We clean large hard floors in airport terminals, mostly during opening hours and with too few staff.
We need a driverless floor scrubber-dryer that wets, scrubs and dries the floor while passengers walk around it.

1. Volume is 300 machines a year. It is a mid-priced product: cost matters, but so does time out of service.
2. While cleaning it must pass a doorway 750 mm clear. It may be 1,000 mm long, 1,250 mm high and 175 kg empty at most.
3. It scrubs a strip at least 440 mm wide on stone and tile, with a brush load that can be raised to at least 27 kg. It leaves no wet track, in turns either.
4. It carries at least 45 litres of clean water, holds at least 40 litres of dirty water, and cleans dirty water for reuse.
5. It runs at 24 V, for 6 hours of daily cleaning on a charge. One person must be able to change the battery without lifting it out of the machine.
6. It travels at 0.9 m/s and climbs ramps of 1 in 10 with full tanks.
7. It keeps clear of people and luggage. If it does touch someone at 0.2 m/s, it must stop and push with no more than 150 N. It must stop short of stairs from full speed. One button must stop all motion.
8. People in front of it and behind it must see which way it will turn.
9. It must use our docks. These have two charging contacts 390 mm apart and 295 mm above the floor, giving 25 A, and a water supply and a drain coupling 390 mm apart and 248 mm above the floor.
10. We are a sheet-metal and machine assembly shop. Large injection moulds can't be paid back at this volume, and a few fitters do all the assembly.

**Design reasoning**

## What the floor and the ramp ask for

I plan on 150 kg empty and 95 kg of water with both tanks full, so 245 kg.

- **Ramp, 1 in 10:** 245 × 9.81 × 0.0995 = 239 N, plus 2% rolling drag of 48 N. On 100 mm wheel radius that is 287 × 0.1 / 2 = 14.4 N m a wheel.
- **Brushes at 30 kg:** 147 N a disc, at a worst friction of 0.4 and a mean radius of 98 mm, takes 5.8 N m.
- **Energy:** at 20 kg on the brushes and 80% fan speed I allow 150 W for the brushes, 130 for the fan, 65 for the wheels, 15 for water and 60 for electronics. That is 420 W, or 2,520 Wh in 6 hours. The brushes' share assumes a mean friction of 0.3: 2 × 98 × 0.3 × 0.098 × 18.8 rad/s = 108 W at the discs, plus motor losses.

## Where everything goes

| Choice | Taken | Rejected | Why it loses |
|---|---|---|---|
| Drive | two driven wheels on one axle, caster in front | one steered drive wheel | it alone needs 29 N m, and a steering drive as well |
| Brushes | two 244 mm discs, counter-rotating | one 488 mm disc | it reaches 244 mm forward, but the caster's wheels begin 148 mm ahead |
| Tanks | stacked | side by side | 45 kg moving 240 mm across shifts the centre of mass by 45 × 240 / 245 = 44 mm |
| Battery | low, in a side drawer | loaded from the top | someone lifts 21 kg to about a metre |
| Covers | vacuum-formed | injection-moulded | large moulds for 300 sets a year |

Stacking puts the water higher. The battery, drives and steel chassis sit below it to make up for that. Whether they do isn't shown: tipping on ramps, under braking and in turns has to be worked out from the centre of mass.

The brushes are 270 mm ahead of the axle and the squeegee's rear blade up to 291 mm behind it. In a wide turn both follow nearly the same circle, so a straight-held squeegee stays over the wet track. Turning on the spot, the discs wet a circle of 418 mm radius and the blade's tips reach only 360. They draw level at a turning radius of about 0.2 m on the outside of the turn, but only at about 0.27 m on its inside, so the controller must turn wider than that while it scrubs.

## Driving and not tipping

Each wheel has a 250 W brushless motor on a 25:1 right-angle reducer with a spring brake. It gives 16 N m rated and 40 N m peak, against 14.4 needed. At 575 degrees a second a 200 mm wheel runs at 1.0 m/s.

The wheel overhangs its outer bearing by 15 mm. Even with all 245 kg on two wheels, the 20 mm shaft sees 1,200 × 15 / 785 = 23 MPa. The load on that 6204 bearing is 1,200 × 43 / 28 = 1.8 kN. A side push at the floor of 0.3 of the wheel's load adds 1,200 × 0.3 × 100 / 785 = 46 MPa in the shaft and 1,200 × 0.3 × 100 / 28 = 1.3 kN on the bearing.

Two anti-tip wheels sit 106 mm behind the axle, 16 mm off the floor. At the foot of a 1 in 10 ramp they come down by 10.6 mm, so they pass.

## Pressing the brushes on the floor

Two parallel links keep the deck level. A self-locking 750 N actuator lifts it by 45 mm and can drive 23 mm past touchdown, against a spring of about 8 N/mm fitted with 2 mm of preload. The deck weighs 16 kg. Pressed by 3 mm the total is 16 + 5 × 8 / 9.81 = 20 kg, and by 15 mm it is 30 kg. Pressed by 15 mm, the deck has 10 mm of float left for sills.

The brushes are changed when their bristles have worn by 8 mm. The actuator then still presses by 23 − 8 = 15 mm; with a stroke that ended 15 mm past touchdown, the load would fall under 27 kg at about 4 mm of wear. The controller finds touchdown by the brush motors' current, and presses by no more than 15 mm from there. The splash skirts hang 4 mm off the floor and would land on it as the bristles wear, so slots at their eight screws let them move up by 8 mm.

Each brush motor gives 6 N m rated and 12 peak. The discs' reactions cancel, so they don't turn the machine.

## Drying without breaking the squeegee

The blades span about 627 mm, so they overlap the 488 mm brush path by 70 mm on each side. The squeegee swings 30 degrees either way on a post when something catches it. A torsion spring holds it straight with 6.5 N m, rising to 11 N m at full swing. It also rolls 2.1 degrees, so that both tips find the floor. A second actuator lifts it by 50 mm on a rope, which goes slack for work.

The suction hose's lower length is 491 mm with the squeegee down. It needs 441 mm when lifted and √(491² + 157²) = 516 mm at full swing, so it must be a concertina hose.

## Tanks under suction

The vacuum relief opens at 12 kPa. On a roof of 480 × 575 mm that is 3.3 kN, so the recovery tank gets a 6 mm wall, five hollow posts and a tunnel for the clean tank's filler. Its creep under daily suction has yet to be worked out. A level switch stops work at 45 litres, and a float ball guards the fan. Recovered water goes through a strainer and a three-stage filter back to the clean tank.

## People, stairs and signals

Lidars and sonars slow the machine near anything. The bumper trips after 3 mm. At 0.2 m/s, 20 ms of delay takes 4 mm and braking at 1.25 m/s² takes 16 mm, so 23 of its 35 mm are used. Its springs push with 34 N at rest and 126 N at the stop.

The drop sensors look 25 degrees down from 224 mm and meet the floor about 470 mm ahead of the caster. I allow 400 mm for a stop from 1 m/s on level wet stone, which is the same 1.25 m/s². On a 1 in 10 down ramp 1.25 − 0.98 leaves 0.27 m/s², and that stop takes 1.85 m. So ramps are marked on its map, and the controller slows it before it goes down one: to 0.4 m/s, which takes 0.30 m, and near people to 0.1. With a fifth less grip only 0.02 m/s² is left and it hardly stops, so braking on a wet ramp must be tested before it may go down one. If grip falls short, it needs grippier tyres or another route.

Each of the stop button's two contacts drops a relay. One opens the motor supply, and the other takes the enable signal from the drives.

Two lit eyes in the face and an amber lamp in each rear corner flash on the side of the turn.

## Pieces and processes

| Pieces | Material | Process | What it asks |
|---|---|---|---|
| Chassis, frames, battery tray | S235, 3 to 6 mm | laser, fold; chassis welded; powder coat | square bends, pressed-in nuts |
| Deck, links, squeegee | stainless 304 | laser, fold or roll, weld | open sections that drain |
| Shafts, pins, sleeves | stainless 303 | turning; key seats milled | round shapes from bar |
| Bearing housings, brush hubs | aluminium 6061 | turning, milling | both bearing seats in one chucking |
| Tanks | HDPE | rotomoulding | large radii, ports drilled later |
| Large covers | ABS, 3 mm | vacuum forming, routing | draft, screws in dimples |
| Diffusers, bezels, dock blocks, basket | PC, ABS, PP | small moulds | draft, one parting |
| Sleeves, stays, hose fittings | PA12 | powder printing | no tool |
| Rollers, bushes | acetal | turning | reamed bores |
| Blades, splash skirts | NR, EPDM | cut sheet | flat blanks |

Motors, actuators, fan, pumps, valves, caster, battery, sensors, brushes and push-in water fittings are bought.

## Cables and hoses

The battery feeds a 60 A fuse, an isolator and a contactor through 16 mm² cable. Electronics sit in a bay behind the front shell. Its seams are open, so it needs a splash test, and seals if water gets in. Leads to the moving deck hang in loops. Pumped water runs in 10 mm tube.

## Assembly and service

Weld and coat the chassis. Fit drives, caster and bumper, then the deck and the squeegee arm. Add the feed pump, fan and dock blocks, the upper frame, the tanks from above, and the plate with the other pumps. Electronics, front and rear covers, drawer, top and side panels follow. Brushes and squeegee go on last: the discs twist on, and two knobs hold the squeegee.

The drawer unlocks and slides out 300 mm to a stop. With the stop pin pulled, all 24 kg, or 28 with the larger battery, slide on to a trolley.

## Check against the brief

| Need | Verdict |
|---|---|
| 300 a year, mid-priced | processes suit the volume; not costed; the fitters' hours and time out of service are to be worked out too |
| 750 mm doorway | met as drawn, 650 mm over the squeegee's rollers; contact edges about 50 mm deep make the 582 mm body 682 mm wide, and passing with them is to be tested |
| Length, height | met, 876 and 1,100 mm; about 920 long with the rear contact edge |
| 175 kg empty | to be weighed: rated 150 kg, but estimates of the pieces reach 158, and 162 with the larger battery, before scanner and contact edges |
| 440 mm strip | met, 488 mm; the middle, where the bristle tips only just meet, is to be tested |
| 27 kg brush load | met, 30 kg, with new brushes and until they are changed at 8 mm of wear |
| No wet track | missed in turns tighter than about 0.27 m, so it must not scrub in them; the rest to be tested |
| 45 and 40 litres | met, 50 and 45 |
| Reuse of water | fitted; clarity to be tested |
| 24 V, 6 hours | missed as the battery ages; met only with a new one, at 20 kg on the brushes and 80% fan speed: 25.6 × 104 / 420 = 6.3 hours. The mean draw is to be tested, and 5% in hand doesn't cover ageing; less at full brush load and suction. To last until it has faded to 80%, it must hold 2,520 / 0.8 / 25.6 = 123 Ah, which adds about 4 kg. That has nothing in hand at 420 W, so the measured draw must set its size, and its fit in the drawer is to be checked |
| Battery change | missed until it has a trolley, which isn't in the model yet: its bed must be 218 mm up and clear the drawer's apron, which hangs 6 mm lower; at a friction of 0.3 the drawer slides with 24 × 9.81 × 0.3 = 71 N |
| 0.9 m/s | met, 1.0; held to 0.4 down ramps |
| Ramp | torque met with brushes and squeegee lifted, even at 175 kg empty: 270 × 9.81 × 0.1195 × 0.1 / 2 = 15.8 N m of 16; grip on wet stone to be tested, for climbing and for braking; tipping to be worked out |
| Keeping clear of people | missed until the safety-rated scanner is fitted; the other sensors are, and are to be tested |
| Touch at 0.2 m/s | met at the front on springs and stroke, on the level; missed on a 1 in 10 down ramp, where braking from 0.2 m/s takes 74 mm against a stroke of 35, so near people it is held to 0.1 there, which uses 3 + 2 + 19 = 24 mm; corner hits, and the knock of the bumper's own mass, to be tested; missed in reverse and where the flanks swing out in a turn, as there is no bumper there |
| Stairs | to be tested: forwards 70 mm are in hand on level wet stone, before sensor delay; missed from full speed on a 1 in 10 down ramp, so it is held to 0.4 m/s there, which takes 0.30 m of the 0.47; missed in reverse, where only the tail camera watches the floor |
| One stop button | met as wired, as every motor loses its supply; how far it rolls depends on grip, as for stairs |
| Turn signals | fitted, front and rear; whether they show in a bright terminal is to be tested |
| Dock | contacts and couplings at the given places; that the rear contact edge lets them reach the dock is to be checked |

Trade-offs, all still open:

- The bumper can only stop the machine from 0.25 m/s, so it depends on the sensors having slowed it first. The low lidar must become a safety-rated scanner that brakes the drives itself if they are too fast; it costs more, and the room that it needs under the chassis has to be worked out.
- The flanks and the rear have no bumper, and the rear has no drop sensors. In reverse the machine relies on its tail camera and sonars. Both need soft contact edges with at least 30 mm of give at no more than 150 N, as a touch at 0.2 m/s uses 23, and clear of the whole dock, or they stop the machine short of its contacts. The rear also needs drop sensors that see past the squeegee. These must stop the drives directly; their place has to be worked out, and so has a reverse inhibit, as the wheel driver only has a forward one. The controller holds reverse and swing to 0.2 m/s.
- The deck spring isn't good for endless full strokes. Its daily cycles have an estimated fatigue margin of about 1.2, so it must pass an endurance test or be made stouter.
- The squeegee's spring works close to its allowed stress at full swing. Its life has to be worked out, and a larger spring fitted if that is short.
- The front shell has no hatch, so changing a blade fuse is a workshop job. It needs a hatch, unless the buyer, still to be asked, can spare the time.

Still missing from the model that follows, and holding up its release: scanner, contact edges, rear drop sensors, reverse inhibit, larger battery and battery trolley.

design.py (build123d, millimetres) builds the pieces and their assembly, and ends with product, the parts list, where each made piece names the folder of its shop programs. Part 1 of 6:

FILE: design.py
"""Driverless floor scrubber-dryer. The front looks along -y; left is -x, as seen from the front."""

import functools
import math

from build123d import *


# ---- Skin. Rows: height, half width, front, rear
WALL, MOULD_WALL, BOND, SEAM, FIT = 3, 2.5, 0.1, 1, 0.3
SIDE_CROWN, END_CROWN, NOSE_R, TAIL_R = 4000, 2500, 130, 100
SHELL = (((330, 284, -393, 426), (368, 290, -402, 430)), ((368, 290, -402, 430), (690, 284, -398, 428), (1012, 267, -380, 426)))
BASE = (((85, 288, -397, 427), (215, 291, -401, 428), (360, 285, -393, 426)),)
WAIST_Z, SHELL_TOP, SLOT_TOP = 340, 985, 206
FRONT_SEAM, REAR_SEAM = -255, 325
SKIRT_Z, ARCH_Z, ARCH_Y = 100, 165, (10, 70)
FACE_LEAN, FACE_R, FACE_HALF, FACE_H, CHIN_HALF, CHEEK_H = 4, 900, 233, 251, 180, 135
FACE = Pos(0, -377, 740) * Rot(90 - FACE_LEAN, 0, 0)
SCOOP_APEX = Vector(0, 240, -72)
EYE_X, EYE_H, EYE_D, EYE_BORE, EYE_GAP = 106, 166, 89, 69, 7
EYE_CUP_D, EYE_DEPTH, EYE_BOARD_D = 104, 28, 100
EYE_SCREWS = [(0, -23), (0, 23)]
BEZEL_Z, BEZEL_HALVES, CAMERA_Z, CAMERA_Y = (690, 735), (63, 81), 722, -366
HOOD_HALF, HOOD_Z, LOW_CAMERA_Z, LOW_CAMERA_Y = 58, (243, 323), 285, -358
BEZEL_FLOOR, HOOD_FLOOR = CAMERA_Y - 16, LOW_CAMERA_Y - 13
CAMERA_SLOT, CAMERA_SCREWS = (76, 18), [(-51, 0), (51, 0)]
SONAR_X, SONAR_Y, SONAR_Z, SONAR_SIZE, SLEEVE_SIZE = 168, -390, 263, (50, 26), (66, 44)
TAIL_SONAR_X, TAIL_SONAR_Y = 135, 417
TAIL_CAMERA_AT, TAIL_CAMERA_DIP = (-92, 398, 930), 45  # finds the dock, and watches the floor behind
TOP_SLOPE, TOP_DEPTH, TOP_PLAN = 3, 21, (270, -363, 427)
TOP = Pos(0, 1, 994) * Rot(-TOP_SLOPE, 0, 0)
RIM = ((-71, 266), (-55, 273), (-47, 274.5), (10, 267))  # the bead under the top cover on each flank: height from the top, half width
LID_HALF, LID_Y, LID_T, LID_OPEN = 190, (-163, 180), 4, 90
LID_RISE, GRIP_X = 6, 160
HINGE_X, HINGE_Y, HINGE_Z = (-110, 110), -168, 3
HINGE_FIXED, HINGE_MOVING = [(-16, -15), (16, -15)], [(-16, 18), (16, 18)]
SCREEN_Y, SCREEN_SIZE = 295, (236, 148)
BUTTON_Y, BUTTON_Z, BOSS_X = -150, 898, 275
ISOLATOR_Y, ISOLATOR_Z = -190, 500
DOOR_HALF, DOOR_GAP, DOOR_TOP, DOOR_OPEN = 180, 4, 949, 95
DOOR_PIVOT, DOOR_HINGE_Z, LOCK_X, LOCK_Z, LOCK_GRIP, CAM_PLAY = (-162, 409), (420, 850), 155, 690, 25.2, 0.6
STAY_X, STAY_Z, STAY_T, STAY_FOOT = 200, {"lower": 378, "upper": 890}, 6, 8  # stays carry the side panels' rear corners
STAY_SCREWS = [(212, -12), (230, -12)]
LAMP_X, LAMP_Z, LAMP_SUNK, LAMP_GASKET_T, PANEL_HOLE = 246, 312, 1.6, 1, 22.3  # tail lamps, in the IEC 60947-5-1 hole of buttons and sounder
VENT_D, VENTS = 10, [(x, z) for x in range(-70, 71, 20) for z in (395, 415, 435)]
LIDAR_Y, LIDAR_Z, LIDAR_D, LIDAR_H, CAP_D, CAP_H = -290, 1016, 96, 74, 112, 10
LOW_LIDAR_Y = -345

# ---- Axes
AXLE_Y, WHEEL_R, WHEEL_W, TRACK = 140, 100, 50, 480
BRUSH_X, BRUSH_Y, BRUSH_D = 122, -130, 244  # the tips meet; under load they splay by 6, overlap, and scrub 500
CASTER_Y, CASTER_TRAIL, CASTER_R, CASTER_H = -340, 25, 37.5, 100
SWING_Y, SWING, ROLL = 90, 30, 2.1  # the squeegee swings aside from what it meets, and rolls to lie flat on the floor
DECK_LIFT, PRESS, FLOAT, WEAR = 45, 23, 25, 8  # a stroke of 68, of which 8 follow the bristles' wear; pressed by 15 the deck still rides up 10 over a sill
LIFT, SLACK = 50, 25  # a stroke of 75; a full swing of the squeegee takes 24 of the slack
# Lidars and sonars slow the robot to 0.25 m/s within 0.8 m of anything. The bumper trips after 3, 20 ms take 5, and a stop on wet stone 25
BUMP = 35  # fully pressed, its rubber still leads the covers by 3
TIP_Y, TIP_Z, TIP_D = 246, 41, 50  # anti-tip wheels, 16 clear of the floor: they land at 9 degrees of pitch, and pass the foot of a ramp of 8

# ---- Chassis and frame
RAIL_T, PLATE_T, SHEET_T = 6, 4, 3
CLINCH = {4: 5.4, 5: 6.4, 6: 8.7}  # holes of the self-clinching nuts
CLINCH_BODIES = {4: (7.9, 2), 5: (8.7, 2), 6: (11, 4)}
UNDER_Z = 210
PLATE_Z = UNDER_Z + PLATE_T
WALL_Y, WALL_HALF, RAIL_X, BRACKET_HALF, BULKHEAD_Y = -282, 274, 190, 66, 42
FRAME_X, FRAME_Y, FLANGE_X = 247, (-259, 330), 202
INSIDE_X = FRAME_X - SHEET_T
SHELF_Z, HEAD_Z, REAR_BAR_Z = 475, 978, 951
FOOT_X, FOOT_Y, DOWEL_Y = 225, (-230, -110, 165, 300), (-170, 232)
SHELF_SCREWS = [(y, 458) for y in (-215, -120, 160, 290)]
HEAD_SCREWS, REAR_BAR_SCREWS = [(-238, 957), (-210, 957)], [(277, 930), (303, 930)]
HOLDER_SCREWS = [(-9, 282), (9, 298)]  # under the rear bar
RIB_Y, FRAME_WINDOW = (-190, 190), (-170, -118, 260, 425)
TANK_BAR_Z, FRAME_TOP = 897, 911
SHORT_SPACER, LONG_SPACER, COVER_HOLE, LOCK_HOLE = 20, 30, 6, 19.5
HIGH_SEAT_X, LOW_SEAT_X = FRAME_X + SHORT_SPACER + WALL, FRAME_X + LONG_SPACER + WALL
PANEL_HIGH, PANEL_LOW = [(y, 820) for y in RIB_Y], [(y, 400) for y in RIB_Y]
SKIRT_SCREWS = [(y, z) for y in RIB_Y for z in (245, 305)]
TOP_FRONT, TOP_REAR = [(-205, -228), (205, -228)], [(-205, 290), (205, 290)]
BLOCKS = {"upper": (SHELL, -242, 860), "lower": (SHELL, -242, 420), "base": (BASE, -242, 275), "rear": (BASE, 312, 275)}
CASTER_SCREWS = [(x, y) for x in (-43, 43) for y in (-27, 27)]
LOW_LIDAR_SCREWS = [(x, y) for x in (-22, 22) for y in (-22, 22)]
LIDAR_SCREWS = [(x, y) for x in (-26, 26) for y in (-26, 26)]
CAP_SCREWS = [(-25, 0), (25, 0)]
ISOLATOR_SCREWS = [(-27, 27), (27, 27)]
BRACKET_SCREWS = [(-230, -22), (-212, -22)]
SOUNDER_AT = (105, -335)  # it sounds down into the low lidar's slot

# ---- Bumper
BUMPER_HALF, BUMPER_Y, BUMPER_END, BUMPER_Z, RUBBER_D, RUBBER_Z = 279, -419, -266, (92, 140), 26, 104
GUIDE_X, GUIDE_SCREW_Z = 245, 184
GUIDE_Z, GUIDE_L, BUMPER_SPRING_L, SWITCH_X, LUG_T = 120, 41, 55, 212, 8
GUIDE_SLOT_X, GUIDE_SLOT_W = GUIDE_X + 0.5, 13  # the pins skew freely by 3.9 degrees, until one end of the bumper is on its stop
BUMPER_SPRING = (20, 1.6, 7, 68)  # outside, wire, coils, free length: the pair gives 34 N, and 126 at the stop
SWITCH_SCREWS, SWITCH_PLUG, PLUG_HOLE = [(-11, -8), (11, -8)], 9, 14

# ---- Drop sensors. Their beams meet the floor on the tyres' tracks, 470 ahead of the caster; a stop from 1 m/s on wet stone takes 400
DROP_X, DROP_Y, DROP_LENS, DROP_DIP, DROP_TOE = 58, -344, 10, 25, 22
DROP_SCREWS = [(-15, 14), (15, 14)]
DROPS = [Pos(side * DROP_X, DROP_Y, PLATE_Z) * Rot(0, 0, side * DROP_TOE) for side in (-1, 1)]

# ---- Wheel drives
GEARBOX_W, WORM_OFFSET, SHAFT_D, BEARING_D, BEARING_W = 80, 45, 20, 47, 14  # bearings 6204
DRIVE_X, OUTPUT_END = RAIL_X - GEARBOX_W / 2, -GEARBOX_W - RAIL_T
HOUSING_SCREWS = [(x, y) for x in (-27, 27) for y in (-27, 27)]
BEARING_AT, KEY_AT, HUB_AT = (-RAIL_T, 22), (-40, 61), (48, 76)
KEY_W, KEY_L, KEY_SEAT, KEY_TOP = 6, 22, 6.5, 12.8  # DIN 6885 A 6 x 6

# ---- Brush deck and its lift
DECK_Z, DECK_R, RIM_T, BLADE_T, STRAP_T = 70, 130, 4, 3, 1.5
DECK_TOP = DECK_Z + SHEET_T
STRAP_SCREWS = [(20, 57), (105, 57)]
MOTOR_SCREWS = [(x, y) for x in (-27, 27) for y in (-27, 27)]
MANIFOLD_SCREWS, NOZZLES, FEED_Y = [(-50, -70), (50, -70)], [(-86, -54), (86, -54)], -230
TWIST, LUG_Z, HUB_SEAT, HUB_TOP = 42, (20, 25.7), 37.5, 66
PIN_D, PIN_PLAY, LINK_PITCH, LINK_PLAY, LINK_DROP = 10, 0.6, 40, 1.5, 25
DECK_LINK, DECK_FORK, DECK_PIN_Z = 150, 100, 112
DECK_TILT = math.degrees(math.asin(LINK_DROP / DECK_LINK))
HANGER_Y, HANGER_Z = BRUSH_Y + DECK_LINK * math.cos(math.radians(DECK_TILT)), DECK_PIN_Z + LINK_DROP
ACTUATOR_L, HOIST_L = 213, 225  # eye to eye as drawn; drawn in, each is 100 longer than its stroke
FORK_L, DECK_SPRING_L, SEAT_T, BUSH_FLANGE = 40, 50, 2.5, 1.5
DECK_SPRING = (30, 3, 4.5, 52)  # outside, wire, coils, free length: with the deck's 16 kg, 3 mm of press give 20 kg and 15 mm give 30
DECK_EYE_Z = DECK_PIN_Z + LINK_PITCH + ACTUATOR_L
SPRING_Z = DECK_EYE_Z + FORK_L + SEAT_T
TOWER_Z, TOWER_HALF, TOWER_HOLE = SPRING_Z + DECK_SPRING_L + BUSH_FLANGE, 72, 16

# ---- Squeegee
TRAIL_LINK, TRAIL_FORK, SWIVEL_PIN = 225, 72, (128, 97)
TRAIL_TILT = math.degrees(math.asin(LINK_DROP / TRAIL_LINK))
CARRIER_Y, CARRIER_Z = SWIVEL_PIN[0] + TRAIL_LINK * math.cos(math.radians(TRAIL_TILT)), SWIVEL_PIN[1] - LINK_DROP
BEAM_Z, BEAM_HALF = 45, 322
BEAM_TOP = BEAM_Z + PLATE_T
FRONT_ARC, REAR_ARC = (388, 620, 30), (428, 482, 40.3)  # crest, radius and half angle of the faces that carry the blades, which close at the tips
BLADE_SCREW_Z, BLADE_SCREWS = 33, (-0.84, -0.5, -0.16, 0.16, 0.5, 0.84)
NECK_Y, HOSE_Y, HOSE_BORE, HOSE_D = 408, 394, 38, 44
KNOBS, NECK_SCREWS = [(-85, 401), (85, 401)], [(-32, 407), (32, 407)]
ROLLER, TRAIL_WHEEL = (295, 295), (222, 408, 20)
WIPE = 3  # the blades fold over by this much until the wheels land; they are drawn straight
WHEEL_SET, WASHER_T = (-1, 5), 1.6  # the wheels are set in slots, and go up as the blades wear
JACKS = [(x, y) for x in (-60, 60) for y in (385, 417)]  # the knobs draw the beam against these screws, which set its pitch
ROLL_Y, ROLL_Z, ROLL_BAR, ROLL_GAP = 337, 39, (20, 25), 1
ROLL_TOP = BEAM_TOP + PLATE_T + ROLL_GAP
POST_Z, BOSS_HOLE, STOP_ARM, STOP_Z, BUFFER_T = 160, 30.2, 42, 153, 4
JOURNAL_L, POST_SCREWS = 44, [(x, y) for x in (-16, 16) for y in (-16, 16)]
SWIVEL_TOP, SWIVEL_END = POST_Z + 12, SWIVEL_PIN[0] + 16
CENTRING_WIRE, CENTRING_R, CENTRING_COILS, CENTRING_PITCH, CENTRING_LEG = 5, 23, 4.5, 5.5, 80
CENTRING_WIND = 44  # degrees of preload: 6.5 N m keep the blades over the wet track in turns; 11 N m at a full swing
CENTRING_Z, CENTRING_HALF = SWIVEL_TOP + CENTRING_WIRE / 2, CENTRING_R + CENTRING_WIRE / 2
ANCHOR_Y, ANCHOR_SCREWS = 167, [(-12, 0), (12, 0)]
HOIST_Z, SADDLE_Z, SADDLE_SCREWS = 750, 626, [(-30, 0), (30, 0)]

# ---- Water and air
TANK_HALF, TANK_Y, TANK_R, TANK_WALL, RECOVERY_WALL, GROOVE = 240, (-252, 323), 30, 5, 6, 4
CLEAN_H, RECOVERY_H, MOUTH_H, MOUTH_HALF, MOUTH_Y = 204, 204, 76, 180, (-30, 140)  # 50 and 45 litres; the air parts from the water in a dome of 4 more
MOUTH_X, MOUTH_RIM = MOUTH_HALF - 34, 30
POSTS, POST_D, POST_R = [(-125, -105), (125, -105), (-105, 190), (0, 190), (105, 190)], 30, 12  # hollow posts carry the recovery tank's roof and floor against 12 kPa
FILLER_AT, FILLER_D, FILLER_BORE, FILLER_H, TUNNEL_D = (0, -105), 80, 60, 276, 94  # the clean tank's neck rises through the recovery tank
WELL_HALF, WELL_Y, WELL_FLOOR, WELL_FLANGE, WELL_HOLE = 176, (-160, -45), -66, 13, 88  # the spill well round the filler, in the top cover's frame
SPILL_AT, SPILL_DROP, SPILL_L, SPILL_D, SPILL_BORE, SPILL_OUT = (140, -70), 17, 45, 20, 16, (258, -100)  # its drain runs to the floor, ahead of the squeegee
POCKET_D, POCKET_H = 40, 34  # room for the deck's plunger
RECOVERY_Z = SHELF_Z + CLEAN_H
TANK_TOP = RECOVERY_Z + RECOVERY_H
MOUTH_Z, AIR_Z, FAN_HOSE_X, FAN_HOSE_Y = TANK_TOP + MOUTH_H, TANK_TOP + MOUTH_H / 2, 68, 357
LID_SCREWS, INSERT_D = [(-MOUTH_X - 12, 55), (MOUTH_X + 12, 55), (0, -12), (0, 122)], 7
TANK_LID_T, GASKET_T, GASKET_SET = 8, 6, 4
FULL_AT, SENSOR_HOLE, SENSOR_BOSS, VALVE_HOLE, COCK_HOLE = (-190, -110), 18, 19, 30, 25
FULL_Z = 871  # at 45 litres the level switch stops the work
FULL_REACH = TANK_TOP + SENSOR_BOSS - FULL_Z
SPIGOT_IN, SPIGOT_COLLAR, SPIGOT_GROOVE = 38, 3, (35.5, 4)
PORT_D, AIR_PORT_D, AIR_PORTS = 14, 39.5, [(0, AIR_Z), (FAN_HOSE_X, AIR_Z)]
FEED_PORT, FILL_PORT, RETURN_PORT, COCK_AT, LEVEL_AT = (-195, -150), (-146, 275), (-197, 255), (-100, 245), (90, -150)  # in the clean tank's floor
RECYCLE_PORT, DRAIN_PORT, RELIEF_X = (-125, AIR_Z), (186, 270), -65  # in the recovery tank's dome and roof
RECYCLE_END = (RECYCLE_PORT[0], 55, RECOVERY_Z + 41)
SUMP_HALF, SUMP_Y, SUMP_DEPTH = 40, (250, 327), 14
DUMP_X, DUMP_Y, DUMP_Z, DUMP_TOP = 118, 396, RECOVERY_Z + 21, 925
DOCK_X, DOCK_Y, DOCK_SCREWS, CONTACT_Z, COUPLING_Z = 195, (384, 424), [(-15, 374), (15, 374)], 295, 248
COUPLING_D = 16  # M16 x 1.5
DOCK_STRUT, CONTACT_Y = (DOCK_X + 16, 284), DOCK_Y[0] - 0.2  # the terminal is clamped on brass, not on the block
BACK_Y = FRAME_Y[1] + SHEET_T
BACK_SCREWS = [(x, z) for x in (-230, 230) for z in (565, 770)]
PORT_H, PORT_L, PUMP_PORT, VALVE_PORT, STUD_X, STUD_Z = 28, 28, 42, 34, 14, DECK_TOP + 10
TUBE_D, TUBE_BORE, TUBE_GRIP, LINK_GAP = 10, 8, 15, 24  # every water port is a push-in socket for 10 mm tube, with collet and O-ring (ISO 14743)
ELBOW_H, COCK_L, FLOAT_VALVE_L = BACK_Y + PORT_H - TANK_Y[1], 46, 26
DRAIN_COCK_L, OUTLET_Z = 72, 195  # the clean tank's drain ends under the chassis
PUMP_SCREWS, VALVE_SCREWS, FILTER_SCREWS = [(-35, -29), (-75, 29)], [(22, -9), (22, 9)], [(25, -24), (100, -24)]
FEED_PUMP = Pos(-100, FEED_Y, PLATE_Z) * Rot(0, 0, 90)
FEED_VALVE = Pos(0, FEED_Y, PLATE_Z) * Rot(0, 0, 90)
RECYCLE_PUMP = Pos(-200, BACK_Y, 715) * Rot(-90, 0, 180)
DRAIN_PUMP = Pos(DRAIN_PORT[0], BACK_Y, 613) * Rot(-90, 0, 0)
DRAIN_VALVE = Pos(DRAIN_PORT[0], BACK_Y, 513) * Rot(-90, 0, 0)
FILTER = Pos(-200, BACK_Y, 615) * Rot(-90, 0, 0)
BOWL_AT, BOWL_D, BOWL_THREAD = (100, 51), 64, 52
LIP_Y, LIP_TOP = (MOUTH_Y[0] + MOUTH_RIM - 5, MOUTH_Y[1] - MOUTH_RIM + 5), MOUTH_Z + WALL  # basket and cage hang on the mouth's rim, under the lid
BASKET_X, BASKET_Y, BASKET_Z, BASKET_LIPS = (-80, 40), (2, MOUTH_Y[1] - SPIGOT_IN - 1), FULL_Z + 5, [(-64, -48), (10, 26)]
BASKET_PORT, BASKET_HOLES = 40, [(y, z) for y in range(21, 82, 10) for z in range(912, 943, 10)]
# The ball weighs 0.2 N, and 18 l/s of air lift it with 0.03 N at most. Water seats it at a level of 896, under the windows and the fan's port
CAGE_AT, CAGE_BORE, BALL_D, BALL_SEAT, SEAT_Z, BALL_RISE, WINDOW_Z = (102, 43), 70, 60, 32, 935, 40, 902
BALL_Z = SEAT_Z - math.sqrt(BALL_D**2 - BALL_SEAT**2) / 2 - BALL_RISE
CAGE_D, CAGE_FLOOR, CAGE_TOP, CAGE_LIP, DEMISTER_T = CAGE_BORE + 2 * MOULD_WALL, BALL_Z - BALL_D / 2, MOUTH_Z - BOND, (80, 124), 4
FAN_Y, FAN_Z, FAN_FEET, FAN_H, EXHAUST = 232, PLATE_Z + 15, [(0, 85), (-74, -42), (74, -42)], 116, (42, 88)
SILENCER_X, SILENCER_Z = 128, 204  # the fan's exhaust ends under the chassis, above the squeegee's links when they are lifted and swung

# ---- Battery and electrics
BATTERY_Y, BATTERY_X, BATTERY_HALF, BATTERY_H = 28, (-180, 220), 90, 220
TRAY_Z, TRAY_X, TRAY_HALF, DRAWER_OUT = PLATE_Z + 4, (-200, 281), 98.7, 300
HATCH_SEAT_X = TRAY_X[1] + WALL
DRAWER_LOCK_X, DRAWER_LOCK_Z = 290.8, 246  # its cam turns down through the tray into a slot of the chassis plate
CAM_X, OUT_STOP = DRAWER_LOCK_X - LOCK_GRIP, (236, BATTERY_Y - 45)
BATTERY_SCREWS = [(x, y) for x in (-190, 230) for y in (-70, 70)]
RUNNER_X, RUNNER_Y, RUNNER_L, RUNNER_SCREWS = 25, 104.5, 440, (-200, -100, 100, 200)
HATCH_HALF, HATCH_Z = 104, (212, 452)
HATCH_HIGH, HATCH_LOW = ([(BATTERY_Y + y, z) for y in (-60, 60)] for z in (400, 275))
PULL_D, PULL_HOLES = 24, [(BATTERY_Y + y, 312) for y in (-17, 17)]
SOCKET_X, SOCKET_SCREWS = -218, [(0, -40), (0, 40)]
FUSE_AT, FUSE_SCREWS = (-258, -20), [(0, -38), (0, 38)]
BAY = Pos(0, FRAME_Y[0] - SHEET_T, 0) * Rot(90, 0, 0)
BAY_Z, BAY_SCREWS = (340, 850), [(x, z) for x in (-222, 222) for z in (360, 675, 838)]
POWER_BOARD, POWER_AT, POWER_SCREWS = (220, 130), (20, 560), [(x, y) for x in (-104, 0, 104) for y in (-59, 59)]
MAIN_BOARD, MAIN_AT, MAIN_SCREWS = (170, 90), (-110, 750), [(x, y) for x in (-79, 79) for y in (-39, 39)]
BOARD_T, BOARD_HOLE, STANDOFF_L, FOOT_T = 1.6, 3.2, 10, 5
TIE_H = 4.5
COMPUTER_AT, COMPUTER_SCREWS = (115, 790), [(x, y) for x in (-88, 88) for y in (-35, 35)]
DRIVER_AT, DRIVER_SCREWS = (178, 555), [(0, -70), (0, 70)]
CONTACTOR_AT, CONTACTOR_SCREWS = (-165, 425), [(-34, 0), (34, 0)]
FUSE_BLOCK_AT, FUSE_BLOCK_SCREWS = (-170, 560), [(-44, 0), (44, 0)]

# ---- Screw heads: ISO 4762, ISO 7380, and ISO 7379 (thread, its length, head, its height)
CAP_HEADS, BUTTON_HEADS = {3: 5.5, 4: 7, 5: 8.5, 6: 10, 8: 13, 10: 16}, {4: 7.6, 5: 9.5, 8: 14}
SHOULDERS = {6: (5, 9.5, 10, 4.5), 8: (6, 11, 13, 5.5), 10: (8, 13, 16, 7), 12: (10, 16, 18, 9)}

SIDES, CENTRE = (-1, 1), [(0, 0)]
UP, DOWN, FRONT, REAR, LEFT, RIGHT = (0, 0, 1), (0, 0, -1), (0, -1, 0), (0, 1, 0), (-1, 0, 0), (1, 0, 0)
CUT, KEEP = Mode.SUBTRACT, Mode.INTERSECT
WAYS = {"X": Vector(1, 0, 0), "Y": Vector(0, 1, 0), "Z": Vector(0, 0, 1)}

# ---- Terminals of bought units, in their own frames: kind, place, way out, and the pins' row or the stud's axis
TERMINALS = {
    "Battery socket": {"plus": ("ring M6", (0, 16, 62), REAR, UP), "minus": ("ring M6", (6, -16, 62), FRONT, UP), "charge": ("ferrule", (0, 30, 26), REAR, RIGHT), "bus": ("JST XH 3", (-6, -30, 44), FRONT, RIGHT)},
    "Main fuse": {"in": ("ring M5", (0, 20, 20), REAR, UP), "out": ("ring M5", (0, -20, 20), FRONT, UP)},
    "Isolator": {"in": ("ferrule", (38, -10, 20), RIGHT, REAR), "out": ("ferrule", (38, 10, 20), RIGHT, REAR)},
    "Contactor": {"in": ("ring M8", (-14, -36, 12), FRONT, UP), "tap": ("ring M5", (-14, 36, 12), REAR, UP), "out": ("ring M8", (14, 36, 12), REAR, UP), "coil": ("lead", (26, 16, 12), RIGHT, REAR)},
    "Fuse block": {"minus": ("ring M6", (-28, -36, 26), FRONT, UP), "logic": ("ring M6", (-6, -36, 26), FRONT, UP), "motor": ("ring M6", (20, -36, 26), FRONT, UP), "ways": ("ferrule", (-16, 45, 14), REAR, RIGHT), "wheels": ("ferrule", (10, 45, 14), REAR, RIGHT), "tools": ("ferrule", (36, -18, 20), RIGHT, REAR)},
    "Wheel driver": {
        "supply": ("XT90", (16, 63, 20), REAR, RIGHT),
        "can": ("JST XH 5", (-24, 63, 20), REAR, RIGHT),
        **{f"{hand} motor": ("Mega-Fit 2x2", (x, -63, 20), FRONT, RIGHT) for hand, x in (("left", -26), ("right", 10))},
        **{f"{hand} encoder": ("Micro-Fit 2x4", (x, -63, 20), FRONT, UP) for hand, x in (("left", -10), ("right", 26))},
    },
    "Computer": {
        **{name: (by, (x, -55, 20), FRONT, RIGHT) for name, by, x in (("can", "JST XH 3", -64), ("supply", "pluggable 5.08 2", -36), ("camera", "USB-A", 10), ("low camera", "USB-A", 38), ("low lidar", "RJ45", 62))},
        **{name: (by, (x, 55, 20), REAR, RIGHT) for name, by, x in (("lidar", "RJ45", -62), ("tail camera", "USB-C", 35), ("screen", "USB-C", 60))},
    },
    "Drive gearmotor": {"motor": ("lead", (-10, WORM_OFFSET, 222), UP, RIGHT), "encoder": ("lead", (10, WORM_OFFSET, 222), UP, RIGHT)},
    "Brush gearmotor": {"lead": ("lead", (0, 12, 255), UP, REAR)},
    "Actuator": {"lead": ("lead", (0, -55, -62), FRONT, RIGHT), "feedback": ("lead", (0, -55, -78), FRONT, RIGHT)},
    "Hoist": {"lead": ("lead", (0, -55, -62), FRONT, RIGHT)},
    "Suction fan": {"lead": ("lead", (0, -48, 53), FRONT, RIGHT)},
    "Pump": {"lead": ("lead", (-85, 0, 50), UP, RIGHT)},
    "Valve": {"lead": ("lead", (-40, 0, 41), UP, RIGHT)},
    "Bumper switch": {"plug": ("M8 3", (0, 0, SWITCH_PLUG), REAR, RIGHT)},
    **{sensor: {"lead": ("lead", (0, 0, 12), UP, RIGHT)} for sensor in ("Level gauge", "Level switch")},
    "Sounder": {"lead": ("lead", (0, 0, -26), DOWN, RIGHT)},
    "Tail lamp": {"lead": ("lead", (-11, 0, -14), LEFT, REAR)},
    "Drop sensor": {"plug": ("JST PH 3", (0, 20, 20), UP, RIGHT)},
    "Sonar": {"plug": ("JST XH 4", (0, 24, 0), REAR, RIGHT)},
    "Depth camera": {"usb": ("USB-C", (45, 12, 0), RIGHT, UP)},
    "Lidar": {"lead": ("lead", (0, 0, 0), DOWN, RIGHT)},
    "Low lidar": {"lead": ("lead", (0, 0, 0), UP, RIGHT)},
    "Touchscreen": {"usb": ("USB-C", (108, SCREEN_Y - 58, -16), DOWN, REAR)},
    **{button: {"contact": ("ferrule", (0, 0, -26), DOWN, RIGHT)} for button in ("Stop button", "Reset button")},
}
MOUTHS = {"JST": (15.2, 6), "XT90": (21.4, 10.4), "Mega-Fit": (13, 13.3), "Micro-Fit": (13.2, 7.2), "pluggable": (10.5, 15.3), "USB-A": (12.5, 5.1), "USB-C": (8.4, 2.6), "RJ45": (11.9, 8.3)}


# ---- Sketches and features. Across X a sketch is in (y, z), across Y in (x, z), across Z in (x, y).
def across(axis, at):
    return {"X": Plane.YZ.offset(at), "Y": Plane.XZ.offset(-at), "Z": Plane.XY.offset(at)}[axis]


def about(centre, spots):
    return [(centre[0] + u, centre[1] + v) for u, v in spots]


def paired(*spots):
    return [(side * u, v) for side in SIDES for u, v in spots]


def rect(u0, u1, v0, v1, r=0):
    with BuildSketch() as sketch:
        with Locations(((u0 + u1) / 2, (v0 + v1) / 2)):
            Rectangle(abs(u1 - u0), abs(v1 - v0))
        if r:
            fillet(sketch.vertices(), r)
    return sketch.sketch


def oval(length, width, at=(0, 0), turn=0):
    with BuildSketch() as sketch:
        with Locations(at):
            SlotOverall(length, width, rotation=turn)
    return sketch.sketch


def discs(d, spots=CENTRE, bore=0):
    with BuildSketch() as sketch:
        with Locations(*spots):
            Circle(d / 2)
            if bore:
                Circle(bore / 2, mode=CUT)
    return sketch.sketch


def hexagon(flats):
    with BuildSketch() as sketch:
        RegularPolygon(flats / 2, 6, major_radius=False)
    return sketch.sketch


def outline(*corners):
    """A polygon; a third number rounds that corner."""
    points = [c[:2] for c in corners]
    turning = sum(a[0] * b[1] - a[1] * b[0] for a, b in zip(points, points[1:] + points[:1]))
    with BuildSketch() as sketch:
        Polygon(*(points if turning > 0 else points[::-1]), align=None)
        for u, v, r in (c for c in corners if len(c) > 2):
            fillet(sketch.vertices().sort_by_distance((u, v, 0))[0], r)
    return sketch.sketch


def symmetric(*corners):
    return outline(*corners, *((-c[0], *c[1:]) for c in corners[::-1]))


def sector(inner, outer, middle, half, centre=(0, 0)):
    """A part of a ring, half degrees to each side of the direction middle."""
    arcs = [[Vector(centre) + Vector(r, 0).rotate(Axis.Z, middle + k * half) for k in (-1, 0, 1)] for r in (outer, inner)]
    with BuildSketch() as sketch:
        with BuildLine():
            ThreePointArc(*arcs[0])
            Line(arcs[0][2], arcs[1][2])
            ThreePointArc(*arcs[1][::-1])
            Line(arcs[1][0], arcs[0][0])
        make_face()
    return sketch.sketch


def folded(t, *line, r=None):
    """The section of a sheet with square bends: the metal lies to the left of the line, and r is the inside radius."""
    r, points = r or 1.25 * t, [Vector(p) for p in line]
    lefts = [(b - a).normalized().rotate(Axis.Z, 90) for a, b in zip(points, points[1:])]
    near, far = [line[0]], [tuple(points[0] + lefts[0] * t)[:2]]
    for p, before, after in zip(points[1:], lefts, lefts[1:]):
        q, turns_left = p + (before + after) * t, before.cross(after).Z > 0
        near.append((p.X, p.Y, r + t * turns_left))
        far.append((q.X, q.Y, r + t * (not turns_left)))
    return outline(*near, line[-1], tuple(points[-1] + lefts[-1] * t)[:2], *far[::-1])


def channel(t, half, web, tips, r=None):
    """A U of that outside half width, with the web's outer face and the legs' tips at those heights."""
    way = 1 if tips > web else -1
    return folded(t, (-way * half, tips), (-way * half, web), (way * half, web), (way * half, tips), r=r)


def prism(axis, sketch, start, end, mode=Mode.ADD):
    extrude(across(axis, start) * sketch, amount=abs(end - start), dir=WAYS[axis] * math.copysign(1, end - start), mode=mode)


def tapered(axis, shape, *stations, mode=Mode.ADD):
    """A drafted wall: the shape grown by so much at each station along the axis."""
    loft([across(axis, at) * shape(grow) for at, grow in stations], ruled=True, mode=mode)


def drafted(sketch, top, bottom, taper=0.6):
    extrude(across("Z", top) * sketch, top - bottom, dir=DOWN, taper=taper)


def circle_at(d, spot=(0, 0)):
    return lambda grow: discs(d + 2 * grow, [spot])


def holes(axis, d, spots, start, end):
    prism(axis, discs(d, spots), start, end, CUT)


def turned(*profile, mode=Mode.ADD):
    """Revolves corners given as (diameter, z) about Z."""
    revolve(Plane.XZ * outline(*((c[0] / 2, *c[1:]) for c in profile)), Axis.Z, mode=mode)


def spots_of(place, spots, axis):
    """Where a placed unit's holes fall on the plate that carries it."""
    points = [(place * Pos(*s)).position for s in spots]
    return [(p.X, p.Y if axis == "Z" else p.Z) for p in points]


def sockets(unit):
    """A bought unit's studs and the mouths of its sockets."""
    for by, spot, out, row in TERMINALS[unit].values():
        kind = by.split()[0]
        if kind == "ring":
            extrude(Plane(spot, z_dir=row) * discs(int(by[-1])), 10)
        elif kind in MOUTHS:
            w, h = MOUTHS[kind]
            extrude(Plane(spot, row, out) * rect(-w / 2, w / 2, -h / 2, h / 2), -2.5, mode=CUT)


def other_hand(piece):
    with BuildPart() as part:
        add(piece)
        mirror(about=Plane.YZ, mode=Mode.REPLACE)
    return part.part


# ---- The skin
def plan(half, front, rear, inset=0, nose=NOSE_R, crown=END_CROWN):
    """The body's section: four crowned sides and four round corners, all tangent."""
    side, corners = Vector(half - SIDE_CROWN, 0), []
    for tip, big, r in ((front, crown, nose), (rear, END_CROWN, TAIL_R)):
        way = math.copysign(1, tip)
        end = Vector(0, tip - way * big)
        span, u = (end - side).length, (end - side).normalized()
        along = ((SIDE_CROWN - r) ** 2 - (big - r) ** 2 + span**2) / (2 * span)
        centre = side + u * along + Vector(-u.Y, u.X) * way * math.sqrt((SIDE_CROWN - r) ** 2 - along**2)
        a, b = (centre - end).normalized(), (centre - side).normalized()
        corners.append([centre + v * (r - inset) for v in (a, (a + b).normalized(), b)])
    right = [*corners[0], Vector(half - inset, 0), *corners[1][::-1]]
    ring = [*right, Vector(0, rear - inset), *(Vector(-p.X, p.Y) for p in right[::-1]), Vector(0, front + inset), right[0]]
    return Face(Wire([Edge.make_three_point_arc(*ring[k : k + 3]) for k in range(0, 16, 2)]))


@functools.cache
def hull(rows, inset=0):
    with BuildPart() as part:
        for run in rows:
            loft([Pos(0, 0, z) * plan(half, front, rear, inset) for z, half, front, rear in run])
    return part.part


def shell_body(inset=0):
    return hull(SHELL, inset)


def base_body(inset=0):
    return hull(BASE, inset)


def face_outline(grow=0, top=FACE_H):
    return symmetric((CHIN_HALF + grow, -grow, 58), (FACE_HALF + grow, CHEEK_H, 260), (FACE_HALF + grow, top))


def face_body(inset=0):
    """All that lies behind the face, in the face's own frame."""
    with BuildPart() as part:
        prism("Y", sector(FACE_R - 150, FACE_R - inset, 90, 30, (0, -FACE_R)), -150, 450)
    return part.part


@functools.cache
def front_body(inset=0):
    """The shell's body with the scoop in which the face lies: a shallow cone with a curved floor."""
    rim = Wire(face_outline(2, 330).edges().sort_by(Axis.Y)[:-1])
    floor = FACE_R - WALL - BOND
    points = [Vector(p.X, p.Y, math.sqrt(floor**2 - p.X**2) - FACE_R) for p in rim.positions([k / 40 for k in range(41)])]
    sections = []
    for depth in (-52, 28):
        ring = [SCOOP_APEX + (p - SCOOP_APEX) * ((depth - SCOOP_APEX.Z) / (p.Z - SCOOP_APEX.Z)) - Vector(0, 0, 1.02 * inset) for p in points]
        sections.append(Face(Wire([Edge.make_spline(ring, parameters=list(range(41))), Edge.make_line(ring[-1], ring[0])])))
    with BuildPart() as scoop:
        loft(sections, ruled=True)
        add(face_body(WALL + BOND + inset), mode=CUT)
    with BuildPart() as part:
        add(shell_body(inset))
        add(FACE * scoop.part, mode=CUT)
    return part.part


def dimples(places, inset, floor=8):
    """Shallow cones with a flat floor, in which the covers' screw heads and lamps lie."""
    for place in places:
        with Locations(place * Pos(0, 0, -inset)):
            Cone(floor + inset / 5, floor + 30 + inset / 5, 13, align=(Align.CENTER, Align.CENTER, Align.MIN), mode=CUT)


def seats(axis, at, spots, way=1):
    """Places on a face, with z pointing out of it."""
    return [Plane(across(axis, at).from_local_coords(s), x_dir=(0, 1, 0) if axis == "X" else (1, 0, 0), z_dir=WAYS[axis] * way).location for s in spots]


def flanks(x, spots):
    return [place for side in SIDES for place in seats("X", side * x, spots, side)]


def on_tail(body, x, z):
    """A place on a body's rear skin, with z pointing out of it."""
    spot, out = max(body.find_intersection_points(Axis((x, 0, z), REAR)), key=lambda hit: hit[0].Y)
    return Plane(spot, x_dir=Vector(UP) - out * out.Z, z_dir=out).location


def stay_seat(side, z):
    return on_tail(shell_body(), side * STAY_X, z)


def lamp_seats():
    return [on_tail(base_body(), side * LAMP_X, LAMP_Z) * Pos(0, 0, -LAMP_SUNK) for side in SIDES]


def tail_body(inset=0):
    with BuildPart() as part:
        add(base_body(inset))
        dimples(lamp_seats(), inset, 16)
    return part.part


@functools.cache
def side_body(inset=0):
    with BuildPart() as part:
        add(shell_body(inset))
        loft([TOP * Pos(0, 0, z + inset / 5) * plan(half, -310, 400, inset) for z, half in RIM], ruled=True)
        with Locations(flanks(BOSS_X - inset, [(BUTTON_Y, BUTTON_Z)])):
            Cone(55 - inset / 4, 29 - inset / 4, 16, align=(Align.CENTER, Align.CENTER, Align.MAX))
        dimples(flanks(HIGH_SEAT_X, PANEL_HIGH) + flanks(LOW_SEAT_X, PANEL_LOW), inset)
    return part.part


@functools.cache
def skirt_body(inset=0):
    with BuildPart() as part:
        add(base_body(inset))
        dimples(flanks(LOW_SEAT_X, SKIRT_SCREWS), inset)
    return part.part


def hatch_body(inset=0):
    with BuildPart() as part:
        add(shell_body(inset))
        dimples(seats("X", HATCH_SEAT_X, HATCH_HIGH), inset)
    return part.part


def apron_body(inset=0):
    with BuildPart() as part:
        add(base_body(inset))
        dimples(seats("X", HATCH_SEAT_X, HATCH_LOW), inset)
    return part.part


def top_seats():
    return seats("Z", HEAD_Z + SHORT_SPACER + WALL, TOP_FRONT) + seats("Z", REAR_BAR_Z + SHORT_SPACER + WALL, TOP_REAR)


def top_body(inset=0):
    """The top cover's body in its own sloping frame, with the lid's recess."""
    with BuildPart() as part:
        loft([Pos(0, 0, z) * plan(*TOP_PLAN, inset + (z + TOP_DEPTH) / 5, 58, FACE_R) for z in (-TOP_DEPTH - 15, -inset)], ruled=True)
        fillet(part.faces().sort_by(Axis.Z)[-1].edges(), 16 - inset)
        ramps = [(-LID_T - inset, 1 + 0.4 * inset), (1 - inset, 9 + 0.4 * inset)]
        loft([Pos(0, 0, z) * rect(-LID_HALF - g, LID_HALF + g, HINGE_Y - 24 - g, LID_Y[1] + g, 30 + g) for z, g in ramps], ruled=True, mode=CUT)
        dimples([TOP.inverse() * place for place in top_seats()], inset)
    return part.part


def skin(body, axis, window, start, end):
    """The wall of a body, as far as it lies in a window."""
    add(body(0))
    prism(axis, window, start, end, KEEP)
    add(body(WALL), mode=CUT)


def bezel_outline(grow=0):
    return symmetric((BEZEL_HALVES[0] + grow, BEZEL_Z[0] - grow, 16 + grow), (BEZEL_HALVES[1] + 1.5 * grow, BEZEL_Z[1] + grow, max(4 + grow, 1)))


def hood_outline(grow=0):
    return rect(-HOOD_HALF - grow, HOOD_HALF + grow, HOOD_Z[0] - grow, HOOD_Z[1] + grow, max(8 + grow, 2))


def sleeve_outline(grow=0, x=SONAR_X):
    return oval(SLEEVE_SIZE[0] + 2 * grow, SLEEVE_SIZE[1] + 2 * grow, (x, SONAR_Z))


def eye_openings():
    return discs(EYE_CUP_D + 8, paired((EYE_X, (FACE * Pos(0, EYE_H, -11)).position.Z)))


def eye_arcs(x=EYE_X, shrink=0):
    with BuildSketch() as sketch:
        with Locations((x, EYE_H)):
            Circle(EYE_D / 2 - shrink)
            Circle(EYE_BORE / 2 + shrink, mode=CUT)
            Rectangle(2 * EYE_D, EYE_GAP + 2 * shrink, mode=CUT)
        fillet(sketch.vertices(), 3 - shrink)
    return sketch.sketch


def hatch_outline(grow=0):
    return rect(BATTERY_Y - HATCH_HALF - grow, BATTERY_Y + HATCH_HALF + grow, HATCH_Z[0] - grow, HATCH_Z[1] + grow, 1.6 * grow)


def above_eaves():
    """What the top cover takes from the side panels."""
    front, rear = ((TOP * Pos(0, y, -TOP_DEPTH - SEAM)).position for y in (-290, 460))
    return outline((front.Y, front.Z), (rear.Y, rear.Z), (rear.Y, 1030), (front.Y, 1030))


def button_opening(side):
    return discs(48 if side < 0 else 32, [(BUTTON_Y, BUTTON_Z)])


def isolator_opening():
    return discs(64, [(ISOLATOR_Y, ISOLATOR_Z)])


def wheel_arch():
    return outline((ARCH_Y[0] - 30, SKIRT_Z - 30), (ARCH_Y[1], ARCH_Z, 80), (REAR_SEAM + 25, ARCH_Z), (REAR_SEAM + 25, SKIRT_Z - 30))


def bumper_notch():
    return outline((FRONT_SEAM - 30, SKIRT_Z - 30), (BUMPER_END + BUMP + 5, SKIRT_Z - 30), (BUMPER_END + BUMP + 5, BUMPER_Z[1] + 4, 8), (FRONT_SEAM - 30, BUMPER_Z[1] + 4))


def tail_window():
    x, _, z = TAIL_CAMERA_AT
    return rect(x - 50, x + 50, z - 58, z - 4, 12)


def dock_window(x, grow=0):
    return rect(x - 17 - grow, x + 17 + grow, COUPLING_Z - 18 - grow, CONTACT_Z + 18 + grow, 12 + grow)


def lid_opening():
    return rect(-LID_HALF + 16, LID_HALF - 16, LID_Y[0] + 7, LID_Y[1] - 16, 20)


def screen_outline(grow=0):
    w, h = SCREEN_SIZE
    return rect(-w / 2 - grow, w / 2 + grow, SCREEN_Y - h / 2 - grow, SCREEN_Y + h / 2 + grow, 5 + grow)


def turret_centre():
    return 0, (TOP.inverse() * Pos(0, LIDAR_Y, 1008)).position.Y


def turret_opening():
    return discs(LIDAR_D + 2, [turret_centre()])


# ---- Covers
def make_front_shell():
    with BuildPart() as part:
        skin(front_body, "Y", rect(-300, 300, WAIST_Z + SEAM, SHELL_TOP), -430, FRONT_SEAM - SEAM)
        prism("Y", eye_openings(), -430, -300, CUT)
        prism("Y", bezel_outline(FIT), -430, -300, CUT)
    return part.part


def make_face_panel():
    with BuildPart() as block:
        add(face_body())
        prism("Z", face_outline(), -60, 5, KEEP)
        for side in SIDES:
            prism("Z", eye_arcs(side * EYE_X), -60, 5, CUT)
    with BuildPart() as part:
        thicken(block.faces().filter_by(GeomType.CYLINDER).sort_by(SortBy.AREA)[-1], -WALL)
    return part.part


def make_eye_diffuser():
    """Two lit arcs that stand in the face, on a cup that carries the LED board."""
    eye = (EYE_X, EYE_H)
    with BuildPart() as chamber:
        tapered("Z", circle_at(EYE_CUP_D - 2 * WALL, eye), (-EYE_DEPTH, 0), (0, -0.5))
        for spot in about(eye, EYE_SCREWS):
            tapered("Z", circle_at(6, spot), (-EYE_DEPTH, 0), (0, 0.4), mode=CUT)
        add(face_body(WALL + MOULD_WALL), mode=KEEP)
        prism("Z", eye_arcs(shrink=2.4), -EYE_DEPTH, 0)
        add(face_body(MOULD_WALL + 0.2), mode=KEEP)
    with BuildPart() as part:
        tapered("Z", circle_at(EYE_CUP_D, eye), (-EYE_DEPTH, 0), (0, -0.7))
        add(face_body(WALL + BOND), mode=KEEP)
        prism("Z", eye_arcs(shrink=2 * FIT), -EYE_DEPTH, 0)
        add(face_body(0.2), mode=KEEP)
        add(chamber.part, mode=CUT)
        for spot in about(eye, EYE_SCREWS):
            tapered("Z", circle_at(2.4, spot), (-EYE_DEPTH, 0), (14 - EYE_DEPTH, -0.13), mode=CUT)
    return part.part


def camera_well(shape, floor):
    with BuildPart() as part:
        tapered("Y", shape, (floor, -MOULD_WALL - 1), (-420, -MOULD_WALL))
    return part.part


def camera_frame(body, shape, floor, y, z):
    """A flange that is bonded behind a cover, a rim that stands in its window, and a floor that carries a camera."""
    back = WALL + BOND + MOULD_WALL
    with BuildPart() as flange:
        prism("Y", shape(7), -420, -365)
        add(body(WALL + BOND), mode=KEEP)
        tapered("Y", shape, (-365, 0.2), (-420, -0.4))
        add(body(back), mode=CUT)
        tapered("Y", shape, (floor + MOULD_WALL, -MOULD_WALL - 1), (-365, -MOULD_WALL), mode=CUT)
    tapered("Y", shape, (floor + MOULD_WALL, -1.1), (-420, -0.5))
    add(flange.part)
    add(camera_well(shape, floor), mode=CUT)
    for spot in about((0, z), CAMERA_SCREWS):
        tapered("Y", circle_at(6, spot), (floor + MOULD_WALL, 0.2), (y, 0))
    prism("Y", oval(CAMERA_SLOT[0] + 2 * FIT, CAMERA_SLOT[1] + 2 * FIT, (0, z)), floor, floor + MOULD_WALL, CUT)
    holes("Y", 2.3, about((0, z), CAMERA_SCREWS), y - 9, y)


def make_camera_bezel():
    with BuildPart() as part:
        camera_frame(front_body, bezel_outline, BEZEL_FLOOR, CAMERA_Y, CAMERA_Z)
        prism("X", outline((-404, 680), (-398, 700), (-384, 740), (-430, 740), (-430, 680)), -100, 100, CUT)
    return part.part


def make_camera_hood():
    with BuildPart() as part:
        camera_frame(base_body, hood_outline, HOOD_FLOOR, LOW_CAMERA_Y, LOW_CAMERA_Z)
        add(base_body(), mode=KEEP)
    return part.part


def sonar_sleeve(x, y):
    shape, out = functools.partial(sleeve_outline, x=x), math.copysign(1, y)
    with BuildPart() as part:
        prism("Y", shape(7), y + out * 18, y - out * 10)
        add(base_body(WALL + BOND), mode=KEEP)
        prism("Y", shape(), y + out * 18, y - out * 14)
        add(base_body(), mode=KEEP)
        tapered("Y", shape, (y - out * 2, -7), (y + out * 10, -1.5), mode=CUT)
        prism("Y", oval(SONAR_SIZE[0] + 0.4, SONAR_SIZE[1] + 0.4, (x, SONAR_Z)), y + out * 18, y - out * 22, CUT)
    return part.part

def make_right_sonar_sleeve():
    return sonar_sleeve(SONAR_X, SONAR_Y)


def make_left_sonar_sleeve():
    return other_hand(make_right_sonar_sleeve())


def make_right_tail_sleeve():
    return sonar_sleeve(TAIL_SONAR_X, TAIL_SONAR_Y)


def make_left_tail_sleeve():
    return other_hand(make_right_tail_sleeve())


def make_base_cover():
    with BuildPart() as part:
        skin(base_body, "Y", rect(-300, 300, SLOT_TOP, WAIST_Z - SEAM), -430, FRONT_SEAM - SEAM)
        for window in (hood_outline(FIT), sleeve_outline(FIT, -SONAR_X), sleeve_outline(FIT)):
            prism("Y", window, -430, -350, CUT)
    return part.part


def corner_seats(side):
    """A panel's screws into its stays, and on the right into the door's keeper."""
    return [stay_seat(side, z) for z in [*STAY_Z.values()] + [LOCK_Z] * (side > 0)]


def side_panel(side, opening):
    with BuildPart() as part:
        skin(side_body, "X", rect(FRONT_SEAM + SEAM, 440, WAIST_Z + SEAM, 1000), side * (DOOR_HALF + DOOR_GAP), side * 300)
        for cut in (above_eaves(), opening, button_opening(side), discs(COVER_HOLE, PANEL_HIGH + PANEL_LOW)):
            prism("X", cut, 0, side * 300, CUT)
        with Locations(corner_seats(side)):
            Cylinder(COVER_HOLE / 2, 10, mode=CUT)
    return part.part


def make_left_panel():
    return side_panel(-1, isolator_opening())


def make_right_panel():
    return side_panel(1, hatch_outline(2 * SEAM))


def side_skirt(side, *openings):
    with BuildPart() as part:
        skin(skirt_body, "X", rect(FRONT_SEAM + SEAM, REAR_SEAM - SEAM, SKIRT_Z, WAIST_Z - SEAM), side * 200, side * 300)
        for cut in (wheel_arch(), bumper_notch(), discs(COVER_HOLE, SKIRT_SCREWS), *openings):
            prism("X", cut, 0, side * 300, CUT)
    return part.part


def make_left_skirt():
    return side_skirt(-1)


def make_right_skirt():
    return side_skirt(1, hatch_outline(2 * SEAM))


def make_rear_skirt():
    with BuildPart() as part:
        skin(tail_body, "Y", rect(-300, 300, ARCH_Z, WAIST_Z - SEAM), REAR_SEAM + SEAM, 440)
        for side in SIDES:
            prism("Y", dock_window(side * DOCK_X, SEAM), 380, 440, CUT)
            prism("Y", sleeve_outline(FIT, side * TAIL_SONAR_X), 380, 440, CUT)
        with Locations(lamp_seats()):
            Cylinder(PANEL_HOLE / 2, 10, mode=CUT)
    return part.part


def make_battery_hatch():
    with BuildPart() as part:
        skin(hatch_body, "X", hatch_outline(), 200, 300)
        split(bisect_by=Plane.XY.offset(WAIST_Z + SEAM), keep=Keep.TOP)
        holes("X", COVER_HOLE, HATCH_HIGH, 200, 300)
    return part.part


def make_battery_apron():
    with BuildPart() as part:
        skin(apron_body, "X", hatch_outline(), 200, 300)
        split(bisect_by=Plane.XY.offset(WAIST_Z - SEAM), keep=Keep.BOTTOM)
        holes("X", COVER_HOLE, HATCH_LOW, 200, 300)
        holes("X", PULL_D, PULL_HOLES, 200, 300)
        holes("X", LOCK_HOLE, [(BATTERY_Y, DRAWER_LOCK_Z)], 200, 300)
    return part.part


def door_lock_seat():
    """On the door's skin, square to it; x points to the door's free edge."""
    rear = SHELL[1][1][3]
    return Pos(0, rear - END_CROWN, LOCK_Z) * Rot(0, 0, -math.degrees(math.asin(LOCK_X / END_CROWN))) * Pos(0, END_CROWN + 0.4, 0) * Rot(-89.65, 0, 0)


def make_rear_door():
    with BuildPart() as part:
        skin(shell_body, "Y", rect(-DOOR_HALF, DOOR_HALF, WAIST_Z + SEAM, DOOR_TOP), 380, 440)
        holes("Y", VENT_D, VENTS, 380, 440)
        prism("Y", tail_window(), 380, 440, CUT)
        with Locations(door_lock_seat()):
            Cylinder(LOCK_HOLE / 2, 20, mode=CUT)
    return part.part


def top_windows():
    return [lid_opening(), screen_outline(0.5), turret_opening(), *(oval(111, 37, (side * GRIP_X, SCREEN_Y), 90) for side in SIDES)]


def hinge_screws(leaf):
    return [spot for x in HINGE_X for spot in about((x, HINGE_Y), leaf)]


def make_top_cover():
    with BuildPart() as part:
        skin(top_body, "Z", rect(-300, 300, -400, 450), -TOP_DEPTH, 5)
        for window in top_windows():
            prism("Z", window, -12, 5, CUT)
        holes("Z", 4.5, hinge_screws(HINGE_FIXED), -12, 0)
        with Locations([TOP.inverse() * place for place in top_seats()]):
            Cylinder(COVER_HOLE / 2, 10, mode=CUT)
    return part.part


def lid_outline():
    return rect(-LID_HALF, LID_HALF, *LID_Y, 30)


def lid_pockets():
    return [rect(x - 28, x + 28, HINGE_Y - 4, HINGE_Y + 28, 6) for x in HINGE_X]


def finger_slot():
    return oval(90, 22, (0, LID_Y[1] - 36))


def make_top_lid():
    with BuildPart() as part:
        prism("Z", lid_outline(), -LID_T, LID_RISE)
        chamfer(part.faces().sort_by(Axis.Z)[-1].edges(), LID_T)
        for pocket in lid_pockets():
            prism("Z", pocket, 0, LID_RISE, CUT)
        prism("Z", finger_slot(), -LID_T, LID_RISE, CUT)
        holes("Z", 4.5, hinge_screws(HINGE_MOVING), -LID_T, 0)
    return part.part


def make_grip():
    """A sunken handle, for steering the robot by hand."""
    shape = lambda grow: oval(110 + 2 * grow, 36 + 2 * grow, turn=90)
    with BuildPart() as part:
        tapered("Z", shape, (-23, -2), (0, 0))
        fillet(part.faces().sort_by(Axis.Z)[0].edges(), 6)
        prism("Z", shape(4.5), 0, 2)
        tapered("Z", shape, (MOULD_WALL - 23, -1.8 - MOULD_WALL), (2, 0.2 - MOULD_WALL), mode=CUT)
        fillet(part.edges().filter_by_position(Axis.Z, -21, -20), 6 - MOULD_WALL)
    return part.part


def make_cover_block(which, side):
    """Bonded inside a cover; its tab is screwed to the side frame, under the next panel."""
    rows, y, z = BLOCKS[which]
    way = math.copysign(1, y)
    with BuildPart() as part:
        prism("X", rect(y + way * 16, y + way * 44, z - 20, z + 20), side * FRAME_X, side * 300)
        add(hull(rows, WALL + BOND), mode=KEEP)
        prism("X", rect(y - way * 9, y + way * 24, z - 12, z + 12, 4), side * FRAME_X, side * (FRAME_X + 5))
        holes("X", 5.5, [(y, z)], 0, side * 300)
    return part.part


def make_door_knuckle(z):
    x, y = DOOR_PIVOT
    with BuildPart() as part:
        prism("Z", outline((x - 7, y - 7, 6), (x + 10, y - 7, 6), (x + 50, y + 8), (x + 50, 440), (x - 7, 440)), z, z + 15.7)
        add(shell_body(WALL + BOND), mode=KEEP)
        holes("Z", 6.3, [DOOR_PIVOT], z, z + 16)
    return part.part


def stay_screws(side, *heights):
    return [(side * x, z + dz) for z in heights for x, dz in STAY_SCREWS]
